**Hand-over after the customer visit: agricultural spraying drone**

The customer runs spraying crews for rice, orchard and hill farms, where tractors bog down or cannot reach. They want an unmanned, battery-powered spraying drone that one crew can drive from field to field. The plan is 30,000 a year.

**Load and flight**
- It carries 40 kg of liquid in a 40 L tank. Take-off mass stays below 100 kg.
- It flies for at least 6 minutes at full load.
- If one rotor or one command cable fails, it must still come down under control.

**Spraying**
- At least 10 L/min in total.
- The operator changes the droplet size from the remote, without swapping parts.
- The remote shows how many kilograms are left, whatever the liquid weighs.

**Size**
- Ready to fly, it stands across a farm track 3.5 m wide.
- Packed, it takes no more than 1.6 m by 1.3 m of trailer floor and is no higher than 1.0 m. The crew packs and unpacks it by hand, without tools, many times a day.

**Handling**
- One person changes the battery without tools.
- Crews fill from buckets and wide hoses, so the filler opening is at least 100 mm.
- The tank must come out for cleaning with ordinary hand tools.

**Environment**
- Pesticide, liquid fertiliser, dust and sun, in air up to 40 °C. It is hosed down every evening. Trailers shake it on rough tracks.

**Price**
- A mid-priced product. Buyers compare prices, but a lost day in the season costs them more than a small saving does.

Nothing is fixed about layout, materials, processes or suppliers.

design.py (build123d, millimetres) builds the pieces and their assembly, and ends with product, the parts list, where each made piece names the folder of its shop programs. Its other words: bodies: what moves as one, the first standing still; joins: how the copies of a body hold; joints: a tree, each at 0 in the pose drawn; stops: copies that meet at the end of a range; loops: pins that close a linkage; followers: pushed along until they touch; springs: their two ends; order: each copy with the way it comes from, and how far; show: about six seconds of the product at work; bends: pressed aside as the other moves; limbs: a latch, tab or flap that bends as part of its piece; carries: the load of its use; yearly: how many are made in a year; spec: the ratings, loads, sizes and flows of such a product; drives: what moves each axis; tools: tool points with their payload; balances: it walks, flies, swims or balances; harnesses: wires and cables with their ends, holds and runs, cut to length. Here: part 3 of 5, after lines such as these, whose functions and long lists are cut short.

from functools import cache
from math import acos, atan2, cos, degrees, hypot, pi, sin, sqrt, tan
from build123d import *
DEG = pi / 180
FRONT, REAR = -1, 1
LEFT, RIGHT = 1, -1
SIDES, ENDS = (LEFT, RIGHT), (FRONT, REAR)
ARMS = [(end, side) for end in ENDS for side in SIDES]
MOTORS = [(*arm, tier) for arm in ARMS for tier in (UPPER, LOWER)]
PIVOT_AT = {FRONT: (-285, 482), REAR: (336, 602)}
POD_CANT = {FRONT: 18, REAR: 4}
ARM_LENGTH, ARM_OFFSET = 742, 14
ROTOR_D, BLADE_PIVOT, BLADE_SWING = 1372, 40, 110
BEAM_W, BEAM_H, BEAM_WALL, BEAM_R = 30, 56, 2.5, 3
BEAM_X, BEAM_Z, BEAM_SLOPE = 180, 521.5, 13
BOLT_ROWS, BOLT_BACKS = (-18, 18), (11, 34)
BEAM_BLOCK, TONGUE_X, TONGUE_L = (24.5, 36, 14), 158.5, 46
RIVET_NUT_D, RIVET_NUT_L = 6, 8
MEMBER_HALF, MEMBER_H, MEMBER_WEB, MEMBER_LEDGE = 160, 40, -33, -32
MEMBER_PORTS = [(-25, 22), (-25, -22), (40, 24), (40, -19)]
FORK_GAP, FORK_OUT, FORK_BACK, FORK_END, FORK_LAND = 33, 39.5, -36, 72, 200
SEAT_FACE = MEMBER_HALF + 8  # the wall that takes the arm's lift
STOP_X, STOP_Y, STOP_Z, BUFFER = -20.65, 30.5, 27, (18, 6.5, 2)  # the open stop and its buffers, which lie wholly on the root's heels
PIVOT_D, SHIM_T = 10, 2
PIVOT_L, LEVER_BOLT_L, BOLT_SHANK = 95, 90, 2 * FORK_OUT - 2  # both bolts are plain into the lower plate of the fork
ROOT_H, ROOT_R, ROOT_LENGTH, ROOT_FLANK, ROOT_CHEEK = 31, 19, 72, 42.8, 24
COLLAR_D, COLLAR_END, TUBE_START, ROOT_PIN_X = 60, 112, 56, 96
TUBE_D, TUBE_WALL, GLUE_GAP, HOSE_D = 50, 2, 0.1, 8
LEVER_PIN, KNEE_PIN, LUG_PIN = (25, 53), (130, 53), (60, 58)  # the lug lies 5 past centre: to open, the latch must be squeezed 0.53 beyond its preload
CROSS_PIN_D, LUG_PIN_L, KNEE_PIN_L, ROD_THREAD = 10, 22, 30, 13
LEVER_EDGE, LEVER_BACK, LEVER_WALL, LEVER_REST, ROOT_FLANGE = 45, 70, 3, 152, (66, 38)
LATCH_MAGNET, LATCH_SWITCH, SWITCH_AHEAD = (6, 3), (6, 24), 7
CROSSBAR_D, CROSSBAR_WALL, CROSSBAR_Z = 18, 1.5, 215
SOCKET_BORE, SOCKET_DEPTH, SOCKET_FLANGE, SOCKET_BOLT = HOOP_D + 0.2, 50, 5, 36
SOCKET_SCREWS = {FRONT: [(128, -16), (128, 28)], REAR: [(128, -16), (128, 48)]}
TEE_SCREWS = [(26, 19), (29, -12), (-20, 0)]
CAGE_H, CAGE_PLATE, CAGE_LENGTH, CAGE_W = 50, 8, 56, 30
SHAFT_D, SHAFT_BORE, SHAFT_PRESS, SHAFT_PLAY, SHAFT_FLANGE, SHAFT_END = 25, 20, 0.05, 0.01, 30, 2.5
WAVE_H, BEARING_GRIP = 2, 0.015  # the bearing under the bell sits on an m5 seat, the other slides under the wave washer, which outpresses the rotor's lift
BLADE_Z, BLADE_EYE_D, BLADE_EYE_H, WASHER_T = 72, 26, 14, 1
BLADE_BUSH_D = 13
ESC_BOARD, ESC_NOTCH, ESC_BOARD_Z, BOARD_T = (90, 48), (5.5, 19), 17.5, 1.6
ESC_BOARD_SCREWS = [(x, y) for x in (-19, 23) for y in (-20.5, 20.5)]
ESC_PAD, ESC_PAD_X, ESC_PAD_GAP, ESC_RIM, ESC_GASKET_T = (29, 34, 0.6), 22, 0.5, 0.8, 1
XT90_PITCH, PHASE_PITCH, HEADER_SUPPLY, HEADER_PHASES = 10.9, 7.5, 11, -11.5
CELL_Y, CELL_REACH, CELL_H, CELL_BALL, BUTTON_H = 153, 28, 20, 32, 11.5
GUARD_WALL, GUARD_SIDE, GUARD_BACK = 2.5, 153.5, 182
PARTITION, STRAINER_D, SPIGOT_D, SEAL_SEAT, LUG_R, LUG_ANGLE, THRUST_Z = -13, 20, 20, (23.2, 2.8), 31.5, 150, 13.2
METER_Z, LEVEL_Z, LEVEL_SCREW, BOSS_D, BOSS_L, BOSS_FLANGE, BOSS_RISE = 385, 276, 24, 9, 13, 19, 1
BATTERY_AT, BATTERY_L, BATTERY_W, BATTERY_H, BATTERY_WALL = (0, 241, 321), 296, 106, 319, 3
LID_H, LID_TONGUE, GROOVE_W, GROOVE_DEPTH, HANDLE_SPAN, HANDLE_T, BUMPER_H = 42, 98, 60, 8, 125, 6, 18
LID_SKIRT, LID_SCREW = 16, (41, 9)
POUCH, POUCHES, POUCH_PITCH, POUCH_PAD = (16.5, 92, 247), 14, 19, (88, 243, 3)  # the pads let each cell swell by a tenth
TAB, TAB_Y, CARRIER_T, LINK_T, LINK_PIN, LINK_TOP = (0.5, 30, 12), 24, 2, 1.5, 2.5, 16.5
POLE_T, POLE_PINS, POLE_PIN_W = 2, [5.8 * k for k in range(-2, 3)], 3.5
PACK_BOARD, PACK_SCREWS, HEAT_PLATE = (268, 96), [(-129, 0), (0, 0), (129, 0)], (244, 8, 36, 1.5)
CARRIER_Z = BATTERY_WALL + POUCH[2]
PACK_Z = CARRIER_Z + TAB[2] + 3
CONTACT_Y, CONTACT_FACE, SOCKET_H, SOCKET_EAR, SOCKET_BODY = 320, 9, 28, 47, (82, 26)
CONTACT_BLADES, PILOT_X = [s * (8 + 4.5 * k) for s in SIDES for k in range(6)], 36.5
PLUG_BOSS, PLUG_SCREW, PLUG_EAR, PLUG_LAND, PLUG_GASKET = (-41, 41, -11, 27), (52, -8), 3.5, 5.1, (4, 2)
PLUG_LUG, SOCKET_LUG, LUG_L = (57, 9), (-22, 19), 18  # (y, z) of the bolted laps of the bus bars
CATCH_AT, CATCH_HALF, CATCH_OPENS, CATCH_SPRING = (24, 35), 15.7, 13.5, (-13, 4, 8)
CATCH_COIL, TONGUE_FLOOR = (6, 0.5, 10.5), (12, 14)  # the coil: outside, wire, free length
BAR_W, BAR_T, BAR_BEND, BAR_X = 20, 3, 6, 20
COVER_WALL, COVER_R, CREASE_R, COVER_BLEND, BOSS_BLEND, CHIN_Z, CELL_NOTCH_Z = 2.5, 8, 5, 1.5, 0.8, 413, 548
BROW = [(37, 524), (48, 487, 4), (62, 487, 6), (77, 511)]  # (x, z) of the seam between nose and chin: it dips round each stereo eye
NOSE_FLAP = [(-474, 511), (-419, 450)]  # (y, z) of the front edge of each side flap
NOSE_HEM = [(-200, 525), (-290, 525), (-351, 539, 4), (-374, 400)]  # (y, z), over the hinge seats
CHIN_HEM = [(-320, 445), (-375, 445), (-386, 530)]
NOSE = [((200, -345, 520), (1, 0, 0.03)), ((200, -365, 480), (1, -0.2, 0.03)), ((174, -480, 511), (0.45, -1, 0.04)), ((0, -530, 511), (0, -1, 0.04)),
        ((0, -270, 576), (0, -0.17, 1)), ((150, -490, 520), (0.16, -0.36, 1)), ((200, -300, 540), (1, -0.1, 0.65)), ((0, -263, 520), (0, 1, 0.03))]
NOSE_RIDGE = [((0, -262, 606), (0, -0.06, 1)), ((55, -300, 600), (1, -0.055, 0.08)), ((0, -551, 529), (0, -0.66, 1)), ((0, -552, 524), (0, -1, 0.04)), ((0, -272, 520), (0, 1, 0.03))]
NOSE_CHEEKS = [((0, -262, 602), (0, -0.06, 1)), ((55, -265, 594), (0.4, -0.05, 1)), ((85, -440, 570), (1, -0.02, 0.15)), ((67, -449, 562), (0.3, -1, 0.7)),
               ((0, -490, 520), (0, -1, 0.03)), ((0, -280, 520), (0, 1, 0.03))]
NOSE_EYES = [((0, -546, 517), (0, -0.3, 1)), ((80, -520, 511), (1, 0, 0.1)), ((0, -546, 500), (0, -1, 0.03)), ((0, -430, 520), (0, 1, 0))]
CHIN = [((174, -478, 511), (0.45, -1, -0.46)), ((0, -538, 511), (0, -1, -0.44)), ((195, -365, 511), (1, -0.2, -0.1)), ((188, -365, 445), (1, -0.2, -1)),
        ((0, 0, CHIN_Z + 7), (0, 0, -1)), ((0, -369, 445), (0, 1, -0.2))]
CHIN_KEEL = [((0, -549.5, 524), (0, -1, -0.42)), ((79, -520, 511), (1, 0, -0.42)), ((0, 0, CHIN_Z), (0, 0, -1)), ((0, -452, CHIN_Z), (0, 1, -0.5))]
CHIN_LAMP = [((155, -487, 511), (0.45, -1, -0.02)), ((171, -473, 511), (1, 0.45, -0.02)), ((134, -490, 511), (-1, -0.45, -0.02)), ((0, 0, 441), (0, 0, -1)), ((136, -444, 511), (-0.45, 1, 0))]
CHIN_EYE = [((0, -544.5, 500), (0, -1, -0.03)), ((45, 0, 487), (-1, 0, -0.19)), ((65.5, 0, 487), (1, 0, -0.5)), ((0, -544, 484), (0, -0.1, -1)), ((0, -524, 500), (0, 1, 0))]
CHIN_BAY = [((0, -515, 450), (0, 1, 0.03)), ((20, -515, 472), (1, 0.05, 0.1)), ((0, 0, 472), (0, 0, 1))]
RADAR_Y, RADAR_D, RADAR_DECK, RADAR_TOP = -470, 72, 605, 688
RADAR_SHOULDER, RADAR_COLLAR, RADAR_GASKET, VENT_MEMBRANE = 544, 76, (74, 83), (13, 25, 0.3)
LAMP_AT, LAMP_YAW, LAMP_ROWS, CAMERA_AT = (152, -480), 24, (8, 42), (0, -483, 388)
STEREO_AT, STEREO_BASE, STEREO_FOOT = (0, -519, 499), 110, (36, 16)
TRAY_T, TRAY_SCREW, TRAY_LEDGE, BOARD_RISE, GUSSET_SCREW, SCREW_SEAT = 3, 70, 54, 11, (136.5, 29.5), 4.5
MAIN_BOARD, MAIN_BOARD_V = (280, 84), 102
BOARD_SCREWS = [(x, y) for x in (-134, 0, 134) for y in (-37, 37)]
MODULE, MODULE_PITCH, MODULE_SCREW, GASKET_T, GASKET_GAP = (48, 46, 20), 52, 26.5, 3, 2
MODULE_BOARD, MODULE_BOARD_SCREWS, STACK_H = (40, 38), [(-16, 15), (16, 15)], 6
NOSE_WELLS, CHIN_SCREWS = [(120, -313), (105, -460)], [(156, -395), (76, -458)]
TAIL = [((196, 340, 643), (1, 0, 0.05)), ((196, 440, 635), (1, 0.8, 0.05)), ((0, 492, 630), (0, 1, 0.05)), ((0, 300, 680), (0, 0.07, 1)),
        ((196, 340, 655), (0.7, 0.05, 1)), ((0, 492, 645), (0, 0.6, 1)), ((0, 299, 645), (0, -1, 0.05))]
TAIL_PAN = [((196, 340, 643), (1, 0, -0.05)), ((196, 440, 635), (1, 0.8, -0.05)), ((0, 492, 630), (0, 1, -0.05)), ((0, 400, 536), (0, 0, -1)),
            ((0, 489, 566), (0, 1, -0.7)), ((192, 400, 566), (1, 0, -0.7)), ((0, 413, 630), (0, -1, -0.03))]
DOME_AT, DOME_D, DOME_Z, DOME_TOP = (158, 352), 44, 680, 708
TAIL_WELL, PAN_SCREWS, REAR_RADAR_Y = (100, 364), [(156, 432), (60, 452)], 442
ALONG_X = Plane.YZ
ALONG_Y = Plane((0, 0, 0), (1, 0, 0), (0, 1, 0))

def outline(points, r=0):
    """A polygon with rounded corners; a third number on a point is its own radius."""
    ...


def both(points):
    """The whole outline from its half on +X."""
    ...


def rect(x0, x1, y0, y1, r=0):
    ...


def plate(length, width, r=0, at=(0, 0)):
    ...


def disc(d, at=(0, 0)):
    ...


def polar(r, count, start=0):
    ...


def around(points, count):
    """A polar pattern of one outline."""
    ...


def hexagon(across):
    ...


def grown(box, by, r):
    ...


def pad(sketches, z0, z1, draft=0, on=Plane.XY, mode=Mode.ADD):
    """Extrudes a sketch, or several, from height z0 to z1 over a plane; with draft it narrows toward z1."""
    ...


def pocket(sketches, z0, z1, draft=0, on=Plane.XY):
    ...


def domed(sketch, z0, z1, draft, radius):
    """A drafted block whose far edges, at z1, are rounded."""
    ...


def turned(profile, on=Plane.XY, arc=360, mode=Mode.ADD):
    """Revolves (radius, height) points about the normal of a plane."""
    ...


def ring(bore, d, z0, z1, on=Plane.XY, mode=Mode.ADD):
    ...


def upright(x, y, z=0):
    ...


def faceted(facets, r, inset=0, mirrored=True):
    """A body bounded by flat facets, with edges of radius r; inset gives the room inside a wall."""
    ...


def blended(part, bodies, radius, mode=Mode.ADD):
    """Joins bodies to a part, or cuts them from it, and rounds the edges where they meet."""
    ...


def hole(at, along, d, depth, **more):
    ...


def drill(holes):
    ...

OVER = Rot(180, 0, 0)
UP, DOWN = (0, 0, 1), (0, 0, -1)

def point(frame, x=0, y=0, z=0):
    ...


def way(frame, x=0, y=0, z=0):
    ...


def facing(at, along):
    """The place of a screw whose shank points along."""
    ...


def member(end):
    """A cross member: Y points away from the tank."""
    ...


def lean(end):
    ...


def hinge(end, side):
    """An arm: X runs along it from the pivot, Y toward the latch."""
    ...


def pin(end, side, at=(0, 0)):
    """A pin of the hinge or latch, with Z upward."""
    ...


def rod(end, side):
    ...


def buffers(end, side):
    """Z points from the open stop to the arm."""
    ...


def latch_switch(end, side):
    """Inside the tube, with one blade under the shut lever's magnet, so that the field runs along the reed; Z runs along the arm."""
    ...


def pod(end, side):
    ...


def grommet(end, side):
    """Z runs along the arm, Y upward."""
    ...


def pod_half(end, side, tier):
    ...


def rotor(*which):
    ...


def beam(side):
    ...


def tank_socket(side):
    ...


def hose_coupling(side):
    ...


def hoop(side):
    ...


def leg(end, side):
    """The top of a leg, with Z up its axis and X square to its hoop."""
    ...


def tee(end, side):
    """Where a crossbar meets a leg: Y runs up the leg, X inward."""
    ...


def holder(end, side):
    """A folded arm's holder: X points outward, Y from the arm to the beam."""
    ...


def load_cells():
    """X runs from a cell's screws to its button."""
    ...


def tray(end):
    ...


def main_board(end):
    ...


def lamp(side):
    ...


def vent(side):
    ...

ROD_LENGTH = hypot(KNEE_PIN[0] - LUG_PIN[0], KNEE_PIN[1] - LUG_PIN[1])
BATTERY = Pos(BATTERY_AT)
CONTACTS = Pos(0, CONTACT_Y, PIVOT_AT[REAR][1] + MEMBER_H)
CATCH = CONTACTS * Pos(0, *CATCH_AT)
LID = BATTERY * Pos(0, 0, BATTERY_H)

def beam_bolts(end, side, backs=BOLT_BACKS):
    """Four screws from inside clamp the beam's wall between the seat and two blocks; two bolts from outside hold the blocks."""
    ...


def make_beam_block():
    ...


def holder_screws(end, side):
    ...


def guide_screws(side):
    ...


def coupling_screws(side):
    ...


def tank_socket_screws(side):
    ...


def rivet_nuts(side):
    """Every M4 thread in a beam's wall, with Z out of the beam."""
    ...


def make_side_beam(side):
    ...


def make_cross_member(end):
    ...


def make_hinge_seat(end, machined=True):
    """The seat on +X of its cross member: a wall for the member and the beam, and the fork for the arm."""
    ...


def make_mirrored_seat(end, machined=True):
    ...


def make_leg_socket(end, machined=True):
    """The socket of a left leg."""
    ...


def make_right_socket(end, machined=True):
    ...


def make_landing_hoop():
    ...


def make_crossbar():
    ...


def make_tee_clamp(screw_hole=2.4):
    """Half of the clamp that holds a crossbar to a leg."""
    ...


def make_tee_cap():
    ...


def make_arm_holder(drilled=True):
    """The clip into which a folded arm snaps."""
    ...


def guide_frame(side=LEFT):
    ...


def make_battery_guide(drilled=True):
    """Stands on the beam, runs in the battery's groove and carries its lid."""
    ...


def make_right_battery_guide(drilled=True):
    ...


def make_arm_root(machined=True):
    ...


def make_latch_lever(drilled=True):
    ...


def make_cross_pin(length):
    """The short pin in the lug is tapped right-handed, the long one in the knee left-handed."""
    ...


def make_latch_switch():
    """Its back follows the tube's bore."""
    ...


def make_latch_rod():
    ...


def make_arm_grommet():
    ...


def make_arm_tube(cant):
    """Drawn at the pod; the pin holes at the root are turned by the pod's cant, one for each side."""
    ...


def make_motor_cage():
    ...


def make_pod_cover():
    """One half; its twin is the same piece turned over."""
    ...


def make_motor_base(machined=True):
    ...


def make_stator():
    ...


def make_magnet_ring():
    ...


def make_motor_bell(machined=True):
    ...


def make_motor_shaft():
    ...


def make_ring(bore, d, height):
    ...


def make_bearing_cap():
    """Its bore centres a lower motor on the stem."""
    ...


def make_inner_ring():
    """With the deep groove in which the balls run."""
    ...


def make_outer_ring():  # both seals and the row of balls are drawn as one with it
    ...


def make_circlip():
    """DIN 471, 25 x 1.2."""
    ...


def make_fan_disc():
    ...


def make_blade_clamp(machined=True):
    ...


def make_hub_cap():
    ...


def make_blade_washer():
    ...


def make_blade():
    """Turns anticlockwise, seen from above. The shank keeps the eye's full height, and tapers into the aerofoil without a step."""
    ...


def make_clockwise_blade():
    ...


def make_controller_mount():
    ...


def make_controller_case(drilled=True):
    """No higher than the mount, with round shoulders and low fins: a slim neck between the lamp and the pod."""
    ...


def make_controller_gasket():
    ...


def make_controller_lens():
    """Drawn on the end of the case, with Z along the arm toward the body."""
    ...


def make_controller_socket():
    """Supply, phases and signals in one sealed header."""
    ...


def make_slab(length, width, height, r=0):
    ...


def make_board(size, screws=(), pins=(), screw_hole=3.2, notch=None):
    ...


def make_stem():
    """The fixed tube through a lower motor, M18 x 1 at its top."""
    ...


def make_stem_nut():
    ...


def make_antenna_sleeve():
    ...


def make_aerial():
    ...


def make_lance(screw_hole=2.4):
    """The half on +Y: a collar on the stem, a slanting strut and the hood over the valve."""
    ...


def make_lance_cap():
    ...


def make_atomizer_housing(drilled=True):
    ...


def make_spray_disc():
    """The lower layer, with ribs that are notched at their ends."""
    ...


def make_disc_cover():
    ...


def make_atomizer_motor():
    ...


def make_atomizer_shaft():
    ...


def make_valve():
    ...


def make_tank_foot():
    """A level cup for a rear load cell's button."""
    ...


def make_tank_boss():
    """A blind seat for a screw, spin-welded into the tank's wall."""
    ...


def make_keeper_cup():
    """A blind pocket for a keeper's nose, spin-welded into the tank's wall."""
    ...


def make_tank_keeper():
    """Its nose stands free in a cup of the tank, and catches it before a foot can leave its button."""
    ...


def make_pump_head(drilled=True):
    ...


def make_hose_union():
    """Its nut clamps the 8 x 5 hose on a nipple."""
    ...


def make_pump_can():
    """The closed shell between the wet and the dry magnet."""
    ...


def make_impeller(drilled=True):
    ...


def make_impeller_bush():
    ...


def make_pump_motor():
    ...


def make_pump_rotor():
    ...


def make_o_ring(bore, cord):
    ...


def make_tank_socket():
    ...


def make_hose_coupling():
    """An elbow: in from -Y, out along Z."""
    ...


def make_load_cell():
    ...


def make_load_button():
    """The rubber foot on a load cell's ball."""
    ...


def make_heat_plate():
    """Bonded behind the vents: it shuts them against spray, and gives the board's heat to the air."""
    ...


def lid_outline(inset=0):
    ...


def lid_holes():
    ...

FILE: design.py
def under_tongue():
    """The lid's tongue passes over the tail's contacts."""
    with BuildPart() as part:
        pad(rect(-80, 80, BATTERY_W / 2 + 1.2, 130), 0, TONGUE_FLOOR[0], 3.5)
    return part.part


def make_battery_lid(drilled=True):
    x, y, w = BATTERY_L / 2 + 2, BATTERY_W / 2 + 1, BATTERY_WALL
    bumpers, catch = [plate(30, 26, 8, (a * (x - 13), b * (y - 11.5))) for a in (1, -1) for b in (1, -1)], point(LID.inverse() * CATCH).Y
    with BuildPart() as part:
        pad(lid_outline(), 0, LID_H, 1.5)
        chamfer(part.edges().group_by(Axis.Z)[-1], 1.5)
        pad(bumpers, 0, LID_H + 1.5, 2)
        pad(bumpers, 0, -LID_SKIRT, 0.6)  # the bumpers reach down over the case's corners, and are screwed to it
        pocket(plate(BATTERY_L + 0.6, BATTERY_W + 0.6, 9), -LID_SKIRT, 0, 0.6)
        pocket([plate(2 * x + 10, GROOVE_W + 10), plate(2 * x - 40, 2 * y + 10)], -LID_SKIRT, 0, 1)
        pad([rect(s * (CATCH_HALF + 0.1), s * 20.4, LID_TONGUE - 3, catch + 5, 1) for s in SIDES], 12, LID_H, 0.6)  # ears for the catch
        add(domed(lid_outline(w + 0.5), 0, LID_H - w, 1.5, 1.5), mode=Mode.SUBTRACT)
        groove = BATTERY_L / 2 - GROOVE_DEPTH
        pad([rect(s * (groove - w - 0.4), s * (x - 2), -GROOVE_W / 2 - 6, GROOVE_W / 2 + 6, 1) for s in SIDES], LID_H - w, 0, 0.6)  # the seam follows the grooves
        pocket([rect(s * groove, s * (x - w - 0.5), -GROOVE_W / 2 - 3, GROOVE_W / 2 + 3, 1) for s in SIDES], 0, LID_H - w, 0.6)
        pocket(disc(6.4, (0, catch + CATCH_SPRING[0])), LID_H, LID_H - 1, 3)
        add(under_tongue(), mode=Mode.SUBTRACT)
        pocket([plate(3, 28, 0, (s * k, -34)) for s in SIDES for k in range(46, 116, 7)], LID_H, LID_H - 1, 10)
        pocket([plate(80, 28, 2, (0, -34)), plate(64, 24, 2, (0, 34))], LID_H, LID_H - 0.6, 10)
        pocket([rect(a * 44, a * 120, b * 15, b * 16) for a in SIDES for b in (1, -1)], LID_H, LID_H - 0.6, 10)  # seams beside the handle
        pad([disc(9.5, (s * HANDLE_SPAN, 0)) for s in SIDES], LID_H - w, LID_H - 16, 1)
        pocket([disc(3.6, (s * HANDLE_SPAN, 0)) for s in SIDES], LID_H, LID_H - 14, 0.6)
        pocket(plate(14, 4, 1, (0, 34)), LID_H - w, LID_H)
        _, y, seat = point(BATTERY.inverse() * CONTACTS, z=SOCKET_H - BATTERY_H)
        pad([disc(9.5, (s * SOCKET_EAR, y)) for s in SIDES], LID_H - w, seat, 1)
        pocket([disc(3.4, (s * SOCKET_EAR, y)) for s in SIDES], seat, LID_H - 2.5, 0.6)
        if drilled:
            drill(lid_holes())
    return part.part


def make_tongue_floor():
    """Shuts the lid's tongue from below, round the socket."""
    y, (low, top) = BATTERY_W / 2, TONGUE_FLOOR
    with BuildPart() as part:
        pad(lid_outline(BATTERY_WALL + 0.9), top, low, 1)
        split(bisect_by=Plane((0, y, top), z_dir=(0, 1, 0.01)), keep=Keep.TOP)
        pad(rect(-61, 61, y + 0.02, y + 2), low, -5, 0.55)
        pocket(plate(SOCKET_BODY[0] + 0.2, SOCKET_BODY[1] + 0.2, 3, (0, CONTACT_Y - BATTERY_AT[1])), low, top, 1)
    return part.part


def make_battery_catch():
    """A rocker about X: its barb hooks under the plug's keeper, and a thumb on its pad frees it."""
    with BuildPart() as part:
        pad(outline([(1, 0), (4, 0), (4, 15, 4), (-28, 15, 1), (-28, 12), (1, 12, 1)]), 0, CATCH_HALF, 0.6, ALONG_X)
        pad([plate(1.6, 1.6, 0.5, (y, 15)) for y in range(-25, -8, 4)], 0, CATCH_HALF, 0.6, ALONG_X)  # grip
        pad(disc(8.6), 0, CATCH_HALF, 0.6, ALONG_X)
        pad(outline([(1, 0), (1, -19.2), (-1.8, -19.2), (-1.8, -20.4), (1.4, -24.5), (4, -24.5, 1), (4, 0)]), 0, 10, 0.6, ALONG_X)
        pocket(disc(3.5), CATCH_HALF, 0, 0.55, ALONG_X)
        mirror(about=Plane.YZ)
        pad(disc(4.6, (0, CATCH_SPRING[0])), 13, 10, 5)
    return part.part


def handle_holes():
    return [hole((s * HANDLE_SPAN, 0, 0), UP, 4.5, 8) for s in SIDES]


def make_battery_handle(drilled=True):
    """Its arch leaves 45 mm for gloved fingers, and its legs stand clear of the screws."""
    arch = both([(HANDLE_SPAN - 39, 45, 12), (HANDLE_SPAN - 27, 0, 2), (HANDLE_SPAN + 20, 0, 1), (HANDLE_SPAN + 20, HANDLE_T, 2), (HANDLE_SPAN - 16, HANDLE_T, 6), (HANDLE_SPAN - 29, 54, 22)])
    with BuildPart() as part:
        pad(outline(arch), 0, 13, 1, Plane.XZ)
        mirror(about=Plane.XZ)
        if drilled:
            drill(handle_holes())
    return part.part


def pouch_x(k):
    return (k - (POUCHES - 1) / 2) * POUCH_PITCH


def cell_links():
    """On the tab carrier, between the tabs of two neighbours, on alternate sides."""
    return [Pos(pouch_x(k + 0.5), 0, CARRIER_Z + CARRIER_T) * Rot(0, 0, 180 * k) * Pos(0, TAB_Y, 0) for k in range(POUCHES - 1)]


def pack_poles():
    """Against the two end tabs: plus, then minus."""
    return [Pos(s * (pouch_x(POUCHES - 1) + (TAB[0] + POLE_T) / 2), -TAB_Y, CARRIER_Z + CARRIER_T) for s in SIDES]


def link_pins():
    return [(*tuple(point(p, (POUCH_PITCH - TAB[0] - LINK_T) / 2, (TAB[1] - LINK_PIN) / 2))[:2], 3) for p in cell_links()]


def pole_pins():
    return [(*tuple(point(p, 0, y))[:2], 4.3) for p in pack_poles() for y in sorted(POLE_PINS, key=abs)]


def make_pouch_cell():
    with BuildPart() as part:
        pad(plate(*POUCH[:2], 3), 0, POUCH[2])
        pad([plate(*TAB[:2], 0, (0, s * TAB_Y)) for s in (1, -1)], POUCH[2], POUCH[2] + TAB[2])
    return part.part

def make_tab_carrier():
    """Keeps the links off the pouches, and carries the board."""
    with BuildPart() as part:
        pad(plate(PACK_BOARD[0], POUCH[1], 4), 0, CARRIER_T, 2)
        pocket([plate(1.5, TAB[1] + 1, 0, (pouch_x(k), s * TAB_Y)) for k in range(POUCHES) for s in (1, -1)], CARRIER_T, 0, 2)
        pad([disc(7, at) for at in PACK_SCREWS], CARRIER_T, PACK_Z - CARRIER_Z, 1)
        pocket([disc(2.5, at) for at in PACK_SCREWS], PACK_Z - CARRIER_Z, 4, 0.6)
    return part.part


def make_cell_link():
    """A tab is lapped and soldered to each flank; the pin only takes the cell's voltage to the board."""
    x, t, height, half = (POUCH_PITCH - TAB[0]) / 2, LINK_T, TAB[2] - CARRIER_T, TAB[1] / 2
    with BuildPart() as part:
        pad(outline(both([(x, 0, 2 * t), (x, height), (x - t, height), (x - t, t, t)])), -half, half, on=Plane.XZ)
        pad(rect(x - t, x, half - LINK_PIN, half), height, LINK_TOP)
    return part.part


def pole_outline():
    half, root = POLE_PIN_W / 2, TAB[2] - 1
    comb = [p for y in POLE_PINS for p in ((y - half, root), (y - half, LINK_TOP), (y + half, LINK_TOP), (y + half, root))]
    return [(*p, 1) for p in ((comb[0][0], 0), *comb[1:-1], (comb[-1][0], 0))]


def make_pack_pole():
    """Lapped and soldered to an end tab, with five pins through the board."""
    with BuildPart() as part:
        pad(outline(pole_outline()), -POLE_T / 2, POLE_T / 2, on=ALONG_X)
    return part.part


def bar_holes(lug):
    return [hole(point(CONTACTS, 0, lug[0], lug[1] + BAR_T), DOWN, 5.5, BAR_T + 1)]


def make_bus_bar(path, lug):
    """Flat copper along (y, z) corners."""
    corners = [Vector(0, *p) for p in path]
    with BuildPart() as part:
        with BuildLine() as line:
            FilletPolyline(*corners, radius=BAR_BEND)
        with BuildSketch(Plane(corners[0], (1, 0, 0), corners[1] - corners[0])):
            Rectangle(BAR_W, BAR_T)
        sweep(path=line.wire())
        drill(bar_holes(lug))
    return part.part


def make_battery_keypad():
    with BuildPart() as part:
        pad(plate(62, 22, 2), 0, 0.8)
        pad([disc(12, (-19, 0)), *[plate(3, 10, 1, (x, 0)) for x in range(-2, 23, 8)]], 0.8, 1.4)
    return part.part


def make_battery_plug():
    """Its insert floats by 1.5 mm in the flange, so that the pilots centre it and the guides take the battery's sway."""
    z, keeper = CONTACT_FACE, CATCH_AT[0] + 1
    with BuildPart() as part:
        pad(rect(-58, 58, -16, PLUG_LUG[0], 4), 0, PLUG_EAR)
        pad(grown(PLUG_BOSS, PLUG_GASKET[0] + 0.5, 7), 0, PLUG_LAND)
        pad(grown(PLUG_BOSS, 0, 3), 0, z)
        pad([plate(BAR_W + 4, LUG_L, 1, (s * BAR_X, PLUG_LUG[0])) for s in SIDES], 0, PLUG_LUG[1])
        pad([plate(2, 16, 0, (x, 0)) for x in CONTACT_BLADES], z, z + 13)
        pad([plate(1, 6, 0, (s * 2, 0)) for s in SIDES], z, z + 9)  # data contacts
        for s in SIDES:
            turned([(0, z), (2.5, z), (2.5, z + 14), (0.8, z + 18), (0, z + 18)], upright(s * PILOT_X, 0))
        pad(rect(-14, 14, keeper - 3, keeper), z, z + 10)
        pocket(rect(-11, 11, keeper - 3, keeper), z, z + 7)
        pocket([disc(4.5, (s * PLUG_SCREW[0], PLUG_SCREW[1])) for s in SIDES], 0, PLUG_EAR)
        pocket([disc(5, (s * BAR_X, PLUG_LUG[0])) for s in SIDES], 1.2, PLUG_LUG[1])
    return part.part


def make_plug_gasket():
    with BuildPart() as part:
        pad(grown(PLUG_BOSS, PLUG_GASKET[0], 7), 0, PLUG_GASKET[1])
        pocket(grown(PLUG_BOSS, 0, 3), 0, PLUG_GASKET[1])
    return part.part


def make_battery_socket():
    z, (y, lug) = CONTACT_FACE, SOCKET_LUG
    with BuildPart() as part:
        pad(plate(*SOCKET_BODY, 3), z, SOCKET_H)
        pad(plate(2 * SOCKET_EAR + 11, 12, 5), SOCKET_H - SCREW_SEAT, SOCKET_H)
        pad([plate(BAR_W, LUG_L, 0, (s * BAR_X, y)) for s in SIDES], lug - 6, lug)
        pocket([*[disc(4.5, at) for at in polar(SOCKET_EAR, 2)], *[disc(5, (s * BAR_X, y)) for s in SIDES]], z, SOCKET_H)
        pocket([*[plate(2, 16.4, 0, (x, 0)) for x in CONTACT_BLADES], *[plate(1, 6.4, 0, (s * 2, 0)) for s in SIDES]], z, z + 14)
        pocket([disc(5.2, at) for at in polar(PILOT_X, 2)], z, z + 18.3)
    return part.part


# ---------------------------------------------------------------- nose and tail

def well(part, skin, at, floor, top):
    """A sunk seat for a cover's screw, reaching down to what it is screwed to."""
    blended(part, skin & Solid.make_cone(7, 7 + (top - floor) * tan(DEG), top - floor, upright(*at, floor)), BOSS_BLEND)
    add(domed(disc(9.6 + 2 * (top - floor) * tan(DEG), at), top, floor + COVER_WALL, 1, 0.7), mode=Mode.SUBTRACT)
    pocket(disc(4.5, at), floor, floor + COVER_WALL)


def nose_body(inset=0):
    body = lambda facets, r: faceted(facets, r, inset).split(Plane.XY.offset(440 - inset), Keep.TOP)
    with BuildPart() as part:
        add(body(NOSE, COVER_R))
        for facets in (NOSE_CHEEKS, NOSE_EYES, NOSE_RIDGE):
            blended(part, body(facets, CREASE_R), COVER_BLEND + inset)
    return part.part


def under_nose():
    """All that lies below the nose cover's edge: the face, the hinge seats and the front load cell."""
    (_, top), (_, low) = NOSE_FLAP
    with BuildPart() as part:
        pad(outline(both([*BROW, (160, top), (173, low), (260, low), (260, -300)])), 200, 900, on=Plane.XZ)
        for s in SIDES:
            pad(outline([(-900, top), *NOSE_FLAP, (-900, low)]), s * 150, s * 260, on=ALONG_X)
        pad(outline([(-200, 400), *NOSE_HEM]), -260, 260, on=ALONG_X)
        pad(rect(-23, 23, -284, -200), 520, CELL_NOTCH_Z, 8)
    return part.part


def nose_holes():
    holes = [hole((s * STEREO_BASE / 2, -546, STEREO_AT[2]), (0, 1, 0), 12, 4) for s in SIDES]
    return holes + [hole(point(vent(s), 0, y), way(vent(s), z=-1), 8, 4) for s in SIDES for y in (-8, 2)]


def make_nose_cover(drilled=True):
    collar = RADAR_SHOULDER + GASKET_GAP
    with BuildPart() as part:
        add(skin := nose_body())
        add(nose_body(COVER_WALL), mode=Mode.SUBTRACT)
        add(under_nose(), mode=Mode.SUBTRACT)
        for s in SIDES:
            for (x, y), floor in zip(NOSE_WELLS, (PIVOT_AT[FRONT][1] + MEMBER_H, 500)):
                well(part, skin, (s * x, y), floor, 590)
        blended(part, skin & pad(disc(RADAR_COLLAR + 4, (0, RADAR_Y)), collar, 620, -0.7, mode=Mode.PRIVATE), BOSS_BLEND)  # presses the radar's gasket
        pocket(disc(RADAR_COLLAR, (0, RADAR_Y)), collar, 620, -0.7)
        if drilled:
            drill(nose_holes())
    return part.part


def make_radar_gasket():
    return make_ring(*RADAR_GASKET, GASKET_T)


def make_vent_grille():
    with BuildPart() as part:
        pad(plate(19, 34, 4, (0, -3)), 0, 1.5, 5)
        pocket([plate(12, 1.6, 0, (0, y)) for y in range(-15, 10, 4)], 0, 1.5)
    return part.part


def chin_body(inset=0):
    body = lambda facets, r, mirrored=True: faceted(facets, r, inset, mirrored).split(Plane.XY.offset(528 + inset), Keep.BOTTOM)
    pillar = body(CHIN_LAMP, CREASE_R, False)
    with BuildPart() as part:
        add(body(CHIN, COVER_R))
        blended(part, [body(CHIN_KEEL, CREASE_R), pillar, pillar.mirror(Plane.YZ)], COVER_BLEND + inset)
        blended(part, faceted(CHIN_BAY, 3, -inset), COVER_BLEND + COVER_WALL - inset, Mode.SUBTRACT)
    return part.part


def over_chin():
    """All that lies above the chin cover's edge."""
    with BuildPart() as part:
        pad(outline(both([*BROW, (800, BROW[-1][1]), (800, 1300)])), 100, 900, on=Plane.XZ)
        pad(outline([(100, CHIN_HEM[0][1]), *CHIN_HEM[1:], (CHIN_HEM[-1][0], 1300), (100, 1300)]), -800, 800, on=ALONG_X)
    return part.part


def chin_holes():
    return [hole(point(lamp(s), 0, -7.5, z), way(lamp(s), y=1), 21, 5) for s in SIDES for z in LAMP_ROWS]


def make_chin_cover(drilled=True):
    """The face, which falls back under the brow, with a pillar for each lamp and a corbel under each stereo eye."""
    top, corbel = point(tray(FRONT)).Z, faceted(CHIN_EYE, 2, mirrored=False)
    spots = [(s * x, y) for s in SIDES for x, y in CHIN_SCREWS]
    with BuildPart() as part:
        add([skin := chin_body(), corbel, corbel.mirror(Plane.YZ)])
        add(chin_body(COVER_WALL), mode=Mode.SUBTRACT)
        add(over_chin(), mode=Mode.SUBTRACT)
        for at in spots:
            blended(part, skin & pad(disc(15.5, at), CHIN_Z, top, 1, mode=Mode.PRIVATE), BOSS_BLEND)
            add(domed(disc(10.5, at), CHIN_Z, top - COVER_WALL, 1, 0.5), mode=Mode.SUBTRACT)
        pocket([disc(4.5, at) for at in spots], top - COVER_WALL, top)
        pocket([disc(12, (0, CAMERA_AT[1] + 12)), *[disc(3.4, (s * 14, CAMERA_AT[1])) for s in SIDES]], CHIN_Z, CHIN_Z + COVER_WALL)
        if drilled:
            drill(chin_holes())
    return part.part


def on_tray(end, spots):
    """Places on both sides of the aircraft, as a tray sees them."""
    return [(s * x, end * (y - PIVOT_AT[end][0])) for s in SIDES for x, y in spots]


def bosses(spots, top, d, pilot):
    pad([disc(d, at) for at in spots], TRAY_T, top, 1)
    pocket([disc(pilot + 0.1, at) for at in spots], top, 0, 0.6)


def radar_screws():
    return polar(RADAR_D / 2 + 11, 2)


def gusset_holes():
    return [hole((s * GUSSET_SCREW[0], 45.5, GUSSET_SCREW[1] - MEMBER_LEDGE), (0, 1, 0), 4.5, 5) for s in SIDES]


def make_nose_tray(drilled=True):
    own = tray(FRONT).inverse()
    flat = lambda frame, *at: tuple(point(own * frame, *at))[:2]
    plan = lambda i: outline(both([(146 - i, 47 + i), (146 - i, 92 + i), (176 - i, 96 + i), (162 - i, 164 - i), (46 - i, 216 - i), (40 - i, 226 - i)]), 3)
    with BuildPart() as part:
        pad(plan(0), 0, TRAY_T + 4, 1)
        add(domed(plan(2.5), TRAY_T + 4, TRAY_T, 1, 1.2), mode=Mode.SUBTRACT)
        pocket([plate(40, 80, 0, (0, 30)).moved(own * lamp(s) * Pos(0, 0, -TRAY_T)) for s in SIDES], TRAY_T + 4, TRAY_T, 1)
        pocket(rect(-66, 66, 196, 240), TRAY_T + 4, TRAY_T, 1)
        pocket([plate(100, 50, 8, (s * 66, MAIN_BOARD_V)) for s in SIDES], TRAY_T, 0, 2)
        pocket(disc(50, flat(Pos(0, RADAR_Y))), TRAY_T, 0, 2)
        height = MEMBER_H - MEMBER_LEDGE
        for s in SIDES:  # gussets, screwed to the member's upper lip
            pad(rect(s * 131, s * 145.6, 45.35, 49.6), 0, height, 0.6)
            add(pad(rect(s * 142, s * 145.6, 47, 150), 0, height, 0.6, mode=Mode.PRIVATE).split(Plane((0, 52, height), z_dir=(0, 0.66, 1)), Keep.BOTTOM))
        bosses([(x, y + MAIN_BOARD_V) for x, y in BOARD_SCREWS], BOARD_RISE, 7, 2.4)
        bosses(on_tray(FRONT, CHIN_SCREWS), 11, 9, 3.4)
        posts, top = on_tray(FRONT, NOSE_WELLS[1:]), 500 - point(tray(FRONT)).Z
        pad([disc(12, at) for at in posts], TRAY_T, top, 1)
        pocket([disc(7, at) for at in posts], 0, top - 10, 1)
        pocket([disc(3.4, at) for at in posts], top - 10, top)
        clear = [flat(Pos(0, RADAR_Y), *at) for at in radar_screws()] + [(s * TRAY_SCREW, TRAY_LEDGE) for s in SIDES]
        clear += [flat(Pos(STEREO_AT), s * STEREO_FOOT[0], STEREO_FOOT[1]) for s in SIDES] + [flat(lamp(s), 0, y) for s in SIDES for y in (32, 44)]
        pocket([disc(4.5, at) for at in clear], 0, TRAY_T)
        if drilled:
            drill(gusset_holes())
    return part.part


def make_tail_tray():
    plan = lambda i: outline(both([(146 - i, 47 + i), (146 - i, 84 + i), (170 - i, 86 + i), (170 - i, 112 - i), (142 - i, 146 - i)]), 3)
    with BuildPart() as part:
        pad(plan(0), 0, TRAY_T + 4, 1)
        pocket(plan(2.5), TRAY_T + 4, TRAY_T, 1)
        pocket([plate(50, 50, 8, (x, MAIN_BOARD_V)) for x in (-100, 0, 100)], TRAY_T, 0, 2)
        bosses([(x, y + MAIN_BOARD_V) for x, y in BOARD_SCREWS], BOARD_RISE, 7, 2.4)
        bosses(on_tray(REAR, PAN_SCREWS), 9, 9, 3.4)
        pocket([disc(4.5, (s * TRAY_SCREW, TRAY_LEDGE)) for s in SIDES], 0, TRAY_T)
    return part.part


def make_module_lid():
    length, width, height = MODULE
    with BuildPart() as part:
        pad(plate(length, width, 4), 0, height, 2)
        pad([plate(8, 10, 3, (0, s * (MODULE_SCREW - 1))) for s in (1, -1)], 0, 8, 2)
        pad([plate(2.2, width - 8, 0.6, (x, 0)) for x in range(-18, 19, 6)], height, height + 4, 3)
        pocket(plate(length - 4, width - 4, 2), 0, height - 2, 2)
        pad([disc(5.6, at) for at in polar(MODULE_SCREW, 2, 90)], 0, -GASKET_GAP, 2)  # stops on the board
        seat = STACK_H + BOARD_T - GASKET_GAP
        pad([disc(6.4, at) for at in MODULE_BOARD_SCREWS], height - 2, seat, 2)
        pocket([disc(2.6, at) for at in MODULE_BOARD_SCREWS], seat, seat + 7, 1.5)
        pocket([disc(2.5, at) for at in polar(MODULE_SCREW, 2, 90)], -GASKET_GAP, 8)
    return part.part


def make_module_gasket():
    with BuildPart() as part:
        pad(plate(MODULE[0] + 1, MODULE[1] + 1, 4), 0, GASKET_T)
        pocket(plate(MODULE[0] - 5, MODULE[1] - 5, 2), 0, GASKET_T)
    return part.part


def radar_cable_way():
    with BuildPart() as part:
        pad(rect(-14, 14, 25, 90), 0, 50, 4)
    return part.part


def make_radar_base():
    r, top = RADAR_D / 2, RADAR_DECK - point(tray(FRONT)).Z - TRAY_T
    step = top + RADAR_SHOULDER - RADAR_DECK
    with BuildPart() as part:
        turned([(r + 4.7, 0), (r + 3.7, step), (r + 0.9, step), (r, top), (r - 2.1, top), (r - 2.2, top + 4), (0, top + 4), (0, top + 1.5), (r - 4.5, top + 1.5, 1.3), (r - 4.6, top - 2.5),
                (r - 2.5, top - 2.5, 1.3), (r - 1.6, step - 2.5), (r + 1.2, step - 2.5, 1.3), (r + 2.2, 0)])
        pad([*[disc(8.6, at) for at in radar_screws()], *around([(r + 3, -1.3), (r + 8, -1.3), (r + 8, 1.3), (r + 3, 1.3)], 2)], 0, 10, 1)
        pocket([disc(3.4, at) for at in radar_screws()], 0, 10)
        pocket([disc(12), *[disc(3.4, at) for at in polar(14, 2)]], top, top + 4)
        add(radar_cable_way(), mode=Mode.SUBTRACT)
    return part.part


def make_radome():
    r, h = RADAR_D / 2, RADAR_TOP - RADAR_DECK
    with BuildPart() as part:
        turned([(r, 0), (r - 1, h, 5), (0, h), (0, h - 2), (r - 3, h - 2, 3), (r - 2, 0)])
    return part.part


def make_radar_motor():
    with BuildPart() as part:
        pad(disc(40), 0, 16)
        pocket(disc(8.1), 4, 16)
        pocket([disc(3, at) for at in polar(14, 2)], 0, 7)
    return part.part


def make_radar_array():
    with BuildPart() as part:
        pad(disc(8), 4, 18)
        pad(disc(44), 18, 21)
        pad(plate(56, 10, 2), 21, 72)
    return part.part


def stereo_feet(rise=0):
    return [(s * STEREO_FOOT[0], STEREO_FOOT[1], point(tray(FRONT)).Z + TRAY_T - STEREO_AT[2] + rise) for s in SIDES]


def make_stereo_unit():
    with BuildPart() as part:
        pad(plate(STEREO_BASE + 14, 16, 7), -6, 6, on=ALONG_Y)
        pad([disc(13, (s * STEREO_BASE / 2, 0)) for s in SIDES], -6, -23.5, on=ALONG_Y)
        for x, y, foot in stereo_feet():
            pad(rect(x - 4, x + 4, 4, y + 4, 2), -8, 0)
            pad(plate(8, 8, 2, (x, y)), foot, -8)
            pocket(disc(4, (x, y)), foot, foot + 9)
    return part.part


def make_lamp():
    with BuildPart() as part:
        pad(rect(-15, 15, -2, 18, 3), -7, 58)
        pad(rect(-8, 8, 17, 50, 2), 0, 10)
        for z in LAMP_ROWS:
            turned([(0, 2), (4, 2), (10, -2), (0, -2)], Plane((0, 0, z), (1, 0, 0), (0, 1, 0)), mode=Mode.SUBTRACT)  # reflectors
        pocket([disc(4, (0, y)) for y in (32, 44)], 0, 9)
    return part.part


def make_lamp_lens():
    with BuildPart() as part:
        turned([(0, 2), (4, 2), (10, -2), (0, -3)], ALONG_Y)
    return part.part


def make_camera_mount():
    top = CHIN_Z - CAMERA_AT[2]
    with BuildPart() as part:
        pad(rect(-36, 22, -14, 20, 4), top - 7, top)
        pad(outline([(-14, top - 7), (-14, -14, 13), (14, -14, 13), (14, top - 7)]), -36, -17, on=ALONG_X)
        pocket(disc(6.1), -30, -17, on=ALONG_X)
        pocket([disc(3, (s * 14, 0)) for s in SIDES], top - 7, top)
    return part.part


def make_camera_head():
    with BuildPart() as part:
        pad(plate(26, 26, 7), -16.5, 17, on=ALONG_X)
        pad(disc(6), -30, -16.5, on=ALONG_X)
        turned([(0, -13), (9, -13), (8, -15.5), (6, -15.5), (5, -14), (0, -14.5)], ALONG_Y)
    return part.part


def tail_seam():
    return Plane(member(REAR) * lean(REAR)).offset(FORK_OUT + 3)


def tail_arches():
    """Room for a spanner over each pivot bolt."""
    with BuildPart() as part:
        for s in SIDES:
            pad(outline([(310, 630), (320, 652, 4), (356, 649, 4), (372, 630)]), s * 188, s * 260, on=ALONG_X)
    return part.part


def dome_spots():
    return [(s * DOME_AT[0], DOME_AT[1]) for s in SIDES]


def tail_body(inset=0):
    deck_z, edge = point(CONTACTS, z=CONTACT_FACE).Z, COVER_BLEND + COVER_WALL - inset
    contact_well = faceted([((0, 0, deck_z), (0, 0, -1)), ((0, 358, deck_z), (0, 1, -0.5)), ((60, 345, deck_z), (1, 0.2, -0.1))], 4, -inset)
    scallop = faceted([((0, 452, 669), (0, -0.9, -1)), ((62, 470, 650), (1, -0.4, -0.5)), (tuple(tail_seam().offset(8).origin), (0, *tuple(-tail_seam().z_dir)[1:]))], 4, -inset)
    with BuildPart() as part:
        add(faceted(TAIL, COVER_R, inset))
        blended(part, [contact_well, scallop], edge, Mode.SUBTRACT)
        blended(part, [domed(disc(2 * (34 - inset), at), 650, DOME_Z - inset, 9.5, edge) for at in dome_spots()], COVER_BLEND + inset)
        split(bisect_by=tail_seam().offset(-inset), keep=Keep.TOP)
    return part.part


def make_tail_cover():
    with BuildPart() as part:
        add(skin := tail_body())
        add(tail_body(COVER_WALL), mode=Mode.SUBTRACT)
        add(tail_arches(), mode=Mode.SUBTRACT)
        pocket(grown(PLUG_BOSS, 0.5, 3.5), CONTACT_FACE - COVER_WALL, CONTACT_FACE, on=Plane(CONTACTS))
        pocket([disc(16, at) for at in dome_spots()], DOME_Z - COVER_WALL, DOME_Z)
        for s in SIDES:
            well(part, skin.fuse(Solid.make_cylinder(12, 20, upright(s * TAIL_WELL[0], TAIL_WELL[1], 635))), (s * TAIL_WELL[0], TAIL_WELL[1]), PIVOT_AT[REAR][1] + MEMBER_H, 690)
    return part.part


def pan_notch():
    with BuildPart() as part:
        pad(rect(-157, 157, 340, 428), 660, 566, 4)
    return part.part


def make_tail_pan():
    floor, top = TAIL_PAN[3][0][2], point(tray(REAR)).Z
    spots = [(s * x, y) for s in SIDES for x, y in PAN_SCREWS]
    with BuildPart() as part:
        add(faceted(TAIL_PAN, COVER_R))
        split(bisect_by=tail_seam(), keep=Keep.BOTTOM)
        add(faceted(TAIL_PAN, COVER_R, COVER_WALL), mode=Mode.SUBTRACT)
        add(pan_notch(), mode=Mode.SUBTRACT)
        pad([disc(15.5, at) for at in spots], floor + 1, top, 1)
        fillet(part.edges(Select.NEW), BOSS_BLEND)
        add([domed(disc(10.5, at), floor, top - SCREW_SEAT, 1, 0.7) for at in spots], mode=Mode.SUBTRACT)
        pocket([disc(4.5, at) for at in spots], top - SCREW_SEAT, top)
        pocket([disc(14, (0, REAR_RADAR_Y)), *[disc(4.5, (s * 24, REAR_RADAR_Y)) for s in SIDES]], floor, floor + COVER_WALL)
    return part.part


def make_antenna_dome():
    r, h = DOME_D / 2, DOME_TOP - DOME_Z
    with BuildPart() as part:
        turned([(r, 0), (r - 1.2, h, 3), (0, h), (0, h - 2), (r - 3.2, h - 2, 1), (r - 2, 0)])
    return part.part


def make_receiver():
    with BuildPart() as part:
        pad(disc(34), 0, 8)
        pad(disc(26), 8, 24)
    return part.part


def make_rear_radar():
    with BuildPart() as part:
        pad(outline([(-52, 0), (-96, -72), (-92, -76), (-34, -76), (-34, -10), (10, -10), (10, 0)], 2), -36, 36, on=ALONG_X)
        pad(outline([(-53, 0), (-97.5, -73), (-93, -76), (-47, 0)], 1), -38, 38, on=ALONG_X)  # rim of its lid
        pocket([disc(4, (s * 24, 0)) for s in SIDES], -9, 0)
    return part.part


# ---------------------------------------------------------------- standard parts

CAP_HEADS = {3: 5.5, 4: 7, 5: 8.5, 6: 10}
BUTTON_HEADS = {2.5: 4.7, 3: 5.7, 4: 7.6, 5: 9.5, 6: 10.5, 8: 14, 10: 17.5}


@cache
def make_screw(name):
    kind, size = name.split()
    d, length = map(float, size.lstrip("M").split("x"))
    r, tip = d / 2, min(0.12 * d, 0.6)
    shank = [(0, -length), (r - tip, -length), (r, tip - length), (r, 0)]
    with BuildPart() as part:
        if kind == "ISO4762":
            turned([*shank, (CAP_HEADS[d] / 2, 0), (CAP_HEADS[d] / 2, 0.9 * d), (0.45 * CAP_HEADS[d], d), (0, d)])
            pocket(hexagon(0.8 * d), 0.45 * d, d)
        elif kind == "ISO7380":
            head, h = BUTTON_HEADS[d] / 2, 0.55 * d
            turned([*shank, (head, 0), (head, 0.15 * h), (0.91 * head, 0.4 * h), (0.4 * head, h), (0, h)])
            pocket(hexagon(0.58 * d), 0.35 * h, h)
        else:
            turned([(0, -length), (0.1 * d, -length), (r, 0.8 * d - length), (r, 0), (0.95 * d, 0), (0.95 * d, 0.48 * d), (0.62 * d, 0.83 * d), (0, 0.83 * d)])
            pocket([plate(d, 0.22 * d), plate(0.22 * d, d)], 0.4 * d, d)
    return part.part


def make_lock_nut(d, across, flats, height):
    with BuildPart() as part:
        pad(hexagon(across), 0, flats)
        pad(disc(0.94 * across), flats, height, 20)
        pocket(disc(d), 0, height)
    return part.part


def make_rivet_nut():  # its flush head and the bulge behind the wall are not drawn
    with BuildPart() as part:
        ring(4, RIVET_NUT_D + 0.05, -RIVET_NUT_L, 0)
    return part.part


def make_pin(d, length):
    with BuildPart() as part:
        pad(disc(d), 0, length)
        chamfer(part.edges().filter_by(GeomType.CIRCLE), 0.3)
    return part.part


# ---------------------------------------------------------------- assembly

BLADES = [(*which, k) for which in MOTORS for k in (0, 1)]
PACK_BAR_Z = (BATTERY_AT[2] + PACK_Z + BOARD_T + BAR_T / 2, point(CONTACTS, z=SOCKET_LUG[1] + BAR_T / 2).Z)
TAIL_BAR_Z = (point(CONTACTS, z=PLUG_LUG[1] + BAR_T / 2).Z, point(main_board(REAR), z=BOARD_T + BAR_T / 2).Z)
PACK_BAR = [(241, PACK_BAR_Z[0]), (275, PACK_BAR_Z[0]), (275, PACK_BAR_Z[1]), (CONTACT_Y + SOCKET_LUG[0] + LUG_L / 2 - 0.5, PACK_BAR_Z[1])]
TAIL_BAR = [(CONTACT_Y + PLUG_LUG[0] - LUG_L / 2, TAIL_BAR_Z[0]), (408, TAIL_BAR_Z[0]), (408, TAIL_BAR_Z[1]), (438, TAIL_BAR_Z[1])]
POWER_SOCKET, POWER_PITCH, POWER_H, STACK_Y, KEYPAD_SOCKET, DATA_SOCKET = (108, 18), 13, 13, -13, (8, -30), (0, 16)
# Sockets on the two main boards, in the order of their references; the first of a pair serves the left side
NOSE_SOCKETS = {"left power": (-108, 18), "right power": (108, 18), "left link": (-36, -36), "right link": (36, -36), "left arm": (-68, -36), "right arm": (68, -36),
                "left lamp": (-110, 36), "right lamp": (110, 36), "left antenna": (-84, -20), "right antenna": (84, -20), "load cell": (14, -36), "radar": (-20, 35),
                "stereo": (-72, 35), "camera": (72, 35)}
TAIL_SOCKETS = {"battery": (0, -13), "left power": (108, 18), "right power": (-108, 18), "left link": (46, -34), "right link": (-46, -34), "left arm": (70, -34),
                "right arm": (-70, -34), "left tank": (52, -20), "right tank": (-52, -20), "left receiver": (70, 32), "right receiver": (-70, 32), "radar": (116, 36),
                "battery data": (0, 14)}
POWER_PINS = [(s * (POWER_SOCKET[0] + k * POWER_PITCH), POWER_SOCKET[1] + pole * XT90_PITCH / 2, 4.6) for s in SIDES for k in (1, 0, -1) for pole in (-1, 1)]
HEADER_PINS = [(41.2, k * XT90_PITCH / 2 - HEADER_SUPPLY, 3.8) for k in (-1, 1)] + [(41.2, k * PHASE_PITCH - HEADER_PHASES, 4) for k in (1, 0, -1)]
MODULE_HOLES = [(k * MODULE_PITCH, s * MODULE_SCREW) for k in (-1, 0, 1) for s in (1, -1)]
KEYPAD = BATTERY * Pos(0, 34, BATTERY_H + LID_H - 0.6)
RADAR = Pos(0, RADAR_Y, RADAR_DECK + 4)
METER = Pos(0, GUARD_BACK - GUARD_WALL, METER_Z)


def blade(end, side, tier, k):
    return rotor(end, side, tier) * Rot(0, 0, 180 * k) * Pos(BLADE_PIVOT, 0, BLADE_Z)


if __name__ == "__main__":
    hoop_tube, crossbar, tee_clamp, tee_cap, arm_holder = make_landing_hoop(), make_crossbar(), make_tee_clamp(), make_tee_cap(), make_arm_holder()
    arm_root, lever, latch_rod, lug_pin, knee_pin = make_arm_root(), make_latch_lever(), make_latch_rod(), make_cross_pin(LUG_PIN_L), make_cross_pin(KNEE_PIN_L)
    buffer, latch_magnet, reed_switch = make_slab(*BUFFER), make_pin(*LATCH_MAGNET), make_latch_switch()
    beam_block, rivet_nut, membrane = make_beam_block(), make_rivet_nut(), make_slab(*VENT_MEMBRANE, 4)
    tubes = {end: make_arm_tube(POD_CANT[end]) for end in ENDS}
    shim, pivot_nut, lever_nut = make_ring(10.5, 20, SHIM_T), make_lock_nut(10, 16, 8.4, 11.4), make_lock_nut(6, 10, 5.2, 7)
    cage, pod_cover, mount, stem, stem_nut = make_motor_cage(), make_pod_cover(), make_controller_mount(), make_stem(), make_stem_nut()
    base, stator, magnets, bell, shaft = make_motor_base(), make_stator(), make_magnet_ring(), make_motor_bell(), make_motor_shaft()
    inner_ring, outer_ring = make_inner_ring(), make_outer_ring()
    wave_spring, bearing_cap, circlip = make_ring(SHAFT_D + 0.3, 29, WAVE_H), make_bearing_cap(), make_circlip()
    blade_bush = make_ring(8.1, BLADE_BUSH_D, BLADE_EYE_H + 2 * WASHER_T)
    fan, clamp, hub_cap, washer, blades = make_fan_disc(), make_blade_clamp(), make_hub_cap(), make_blade_washer(), {1: make_blade(), -1: make_clockwise_blade()}
    esc_case, esc_lens, esc_socket, esc_gasket = make_controller_case(), make_controller_lens(), make_controller_socket(), make_controller_gasket()
    esc_board, esc_pad = make_board(ESC_BOARD, ESC_BOARD_SCREWS, HEADER_PINS, 2.7, ESC_NOTCH), make_slab(*ESC_PAD)
    sleeve, lance, lance_cap, housing = make_antenna_sleeve(), make_lance(), make_lance_cap(), make_atomizer_housing()
    spray_disc, disc_cover, disc_motor, disc_shaft, valve = make_spray_disc(), make_disc_cover(), make_atomizer_motor(), make_atomizer_shaft(), make_valve()

    pump_head, pump_can, impeller, pump_motor, pump_rotor = make_pump_head(), make_pump_can(), make_impeller(), make_pump_motor(), make_pump_rotor()
    wet_magnet, spindle, pump_seal = make_ring(9.9, 20, 16), make_pin(3, 32), make_o_ring(44, 2)
    bush, thrust_washer, inlet_seal, hose_union = make_impeller_bush(), make_ring(3.2, 7, 0.5), make_o_ring(SPIGOT_D, 2), make_hose_union()
    load_cell, pouch, pack_bar, tail_bar = make_load_cell(), make_pouch_cell(), make_bus_bar(PACK_BAR, SOCKET_LUG), make_bus_bar(TAIL_BAR, PLUG_LUG)
    cell_pad, cell_link, pack_pole, heat_plate = make_slab(*POUCH_PAD, 3), make_cell_link(), make_pack_pole(), make_heat_plate()
    module_lid, module_gasket, module_board, stacker, power_socket = make_module_lid(), make_module_gasket(), make_board(MODULE_BOARD, MODULE_BOARD_SCREWS), make_slab(26, 5, STACK_H), make_slab(38, 22, POWER_H, 1)
    head_lamp, lamp_lens, grille, dome, receiver = make_lamp(), make_lamp_lens(), make_vent_grille(), make_antenna_dome(), make_receiver()
    arm_grommet, panel_socket, coupling, aerial = make_arm_grommet(), make_tank_socket(), make_hose_coupling(), make_aerial()
    tank_keeper, tank_cup = make_tank_keeper(), make_keeper_cup()
    tank_boss, tank_foot, load_button, screw = make_tank_boss(), make_tank_foot(), make_load_button(), make_screw

    assembly = Compound(children=[
        member(FRONT) * make_cross_member(FRONT),  # Front member-1
        member(REAR) * make_cross_member(REAR),  # Rear member-1
        beam(LEFT) * make_side_beam(LEFT),  # Left beam-1
        beam(RIGHT) * make_side_beam(RIGHT),  # Right beam-1
        member(FRONT) * make_mirrored_seat(FRONT),  # Front left seat-1
        member(FRONT) * make_hinge_seat(FRONT),  # Front right seat-1
        member(REAR) * make_hinge_seat(REAR),  # Rear left seat-1
        member(REAR) * make_mirrored_seat(REAR),  # Rear right seat-1
        *[facing(point(member(e), e * s * SEAT_FACE, *port), (-s, 0, 0)) * screw("ISO4762 M6x25") for e, s in ARMS for port in MEMBER_PORTS],  # Seat screw
        *[p * Pos(s * (BEAM_WALL + (BEAM_BLOCK[0] - BEAM_W) / 2), 0, 0) * beam_block for e, s in ARMS for p in beam_bolts(e, s, [sum(BOLT_BACKS) / 2])],  # Beam block
        *[facing(point(p, s * BEAM_W / 2), (-s, 0, 0)) * screw("ISO7380 M6x12") for e, s in ARMS for p in beam_bolts(e, s, BOLT_BACKS[:1])],  # Beam bolt
        *[facing(point(p, s * (TONGUE_X - BEAM_X)), (s, 0, 0)) * screw("ISO7380 M6x20") for e, s in ARMS for p in beam_bolts(e, s)],  # Beam screw
        *[p * rivet_nut for s in SIDES for p in rivet_nuts(s)],  # Rivet nut
        leg(FRONT, LEFT) * make_leg_socket(FRONT),  # Front left socket-1
        leg(FRONT, RIGHT) * make_right_socket(FRONT),  # Front right socket-1
        leg(REAR, LEFT) * make_leg_socket(REAR),  # Rear left socket-1
        leg(REAR, RIGHT) * make_right_socket(REAR),  # Rear right socket-1
        *[member(e) * Pos(e * s * x, y, -MEMBER_H - SOCKET_FLANGE) * OVER * screw("ISO4762 M5x12") for e, s in ARMS for x, y in SOCKET_SCREWS[e]],  # Socket screw
        *[hoop(s) * hoop_tube for s in SIDES],  # Landing hoop
        *[leg(e, s) * facing((0, e * 20.75, -SOCKET_BOLT), (0, -e, 0)) * screw("ISO7380 M5x40") for e, s in ARMS],  # Leg bolt
        *[Pos(0, point(tee(e, LEFT)).Y, CROSSBAR_Z) * crossbar for e in ENDS],  # Crossbar
        *[tee(*arm) * tee_clamp for arm in ARMS],  # Tee clamp
        *[tee(*arm) * tee_cap for arm in ARMS],  # Tee cap
        *[tee(*arm) * Pos(*at, -7) * OVER * screw("TAPPING 2.9x13") for arm in ARMS for at in TEE_SCREWS],  # Tee screw
        *[holder(*arm) * arm_holder for arm in ARMS],  # Arm holder
        *[p * facing((4, 0, 0), (-1, 0, 0)) * screw("ISO7380 M4x12") for arm in ARMS for p in holder_screws(*arm)],  # Holder screw
        guide_frame(LEFT) * make_battery_guide(),  # Left battery guide-1
        guide_frame(RIGHT) * make_right_battery_guide(),  # Right battery guide-1
        *[p * Pos(0, 0, 4) * screw("ISO7380 M4x12") for s in SIDES for p in guide_screws(s)],  # Guide screw
        *[tank_socket(s) * panel_socket for s in SIDES],  # Tank socket
        *[p * Pos(0, 0, 2) * screw("ISO7380 M4x10") for s in SIDES for p in tank_socket_screws(s)],  # Flange screw
        *[hose_coupling(s) * coupling for s in SIDES],  # Hose coupling
        *[p * Pos(0, 0, 2) * screw("ISO7380 M4x10") for s in SIDES for p in coupling_screws(s)],  # Coupling screw
        *[p * load_cell for p in load_cells()],  # Load cell
        *[Pos(point(p, CELL_REACH, 0, CELL_BALL)) * load_button for p in load_cells()],  # Load button
        *[p * Pos(0, y, CELL_H) * screw("ISO7380 M4x30") for p in load_cells() for y in (-8, 8)],  # Load cell screw
        *[hinge(*arm) * arm_root for arm in ARMS],  # Arm root
        *[pod(FRONT, s) * tubes[FRONT] for s in SIDES],  # Front arm tube
        *[pod(REAR, s) * tubes[REAR] for s in SIDES],  # Rear arm tube
        *[grommet(*arm) * arm_grommet for arm in ARMS],  # Arm grommet
        *[hinge(*arm) * facing((ROOT_PIN_X, ARM_OFFSET - COLLAR_D / 2, 0), (0, 1, 0)) * screw("ISO7380 M5x8") for arm in ARMS],  # Root screw
        *[pin(*arm) * Pos(0, 0, z) * shim for arm in ARMS for z in (ROOT_H, -FORK_GAP)],  # Pivot shim
        *[pin(*arm) * Pos(0, 0, FORK_OUT) * screw(f"ISO7380 M10x{PIVOT_L}") for arm in ARMS],  # Pivot bolt
        *[pin(*arm) * Pos(0, 0, -FORK_OUT) * OVER * pivot_nut for arm in ARMS],  # Pivot nut
        *[hinge(*arm) * lever for arm in ARMS],  # Latch lever
        *[pin(*arm, LEVER_PIN) * Pos(0, 0, FORK_OUT) * screw(f"ISO4762 M6x{LEVER_BOLT_L}") for arm in ARMS],  # Lever bolt
        *[pin(*arm, LEVER_PIN) * Pos(0, 0, -FORK_OUT) * OVER * lever_nut for arm in ARMS],  # Lever nut
        *[rod(*arm) * latch_rod for arm in ARMS],  # Latch rod
        *[rod(*arm) * lug_pin for arm in ARMS],  # Cross pin
        *[rod(*arm) * Pos(ROD_LENGTH, 0, 0) * knee_pin for arm in ARMS],  # Knee pin
        *[p * buffer for arm in ARMS for p in buffers(*arm)],  # Stop buffer
        *[hinge(*arm) * Pos(LEVER_REST, ARM_OFFSET + TUBE_D / 2 + 0.2, 0) * ALONG_Y.location * latch_magnet for arm in ARMS],  # Latch magnet
        *[latch_switch(*arm) * reed_switch for arm in ARMS],  # Latch switch
        *[pod(*arm) * cage for arm in ARMS],  # Motor cage
        *[pod_half(*m) * facing((0, CAGE_W, 0), (0, -1, 0)) * screw("ISO7380 M5x8") for m in MOTORS],  # Cage screw
        *[pod_half(*m) * pod_cover for m in MOTORS],  # Pod cover
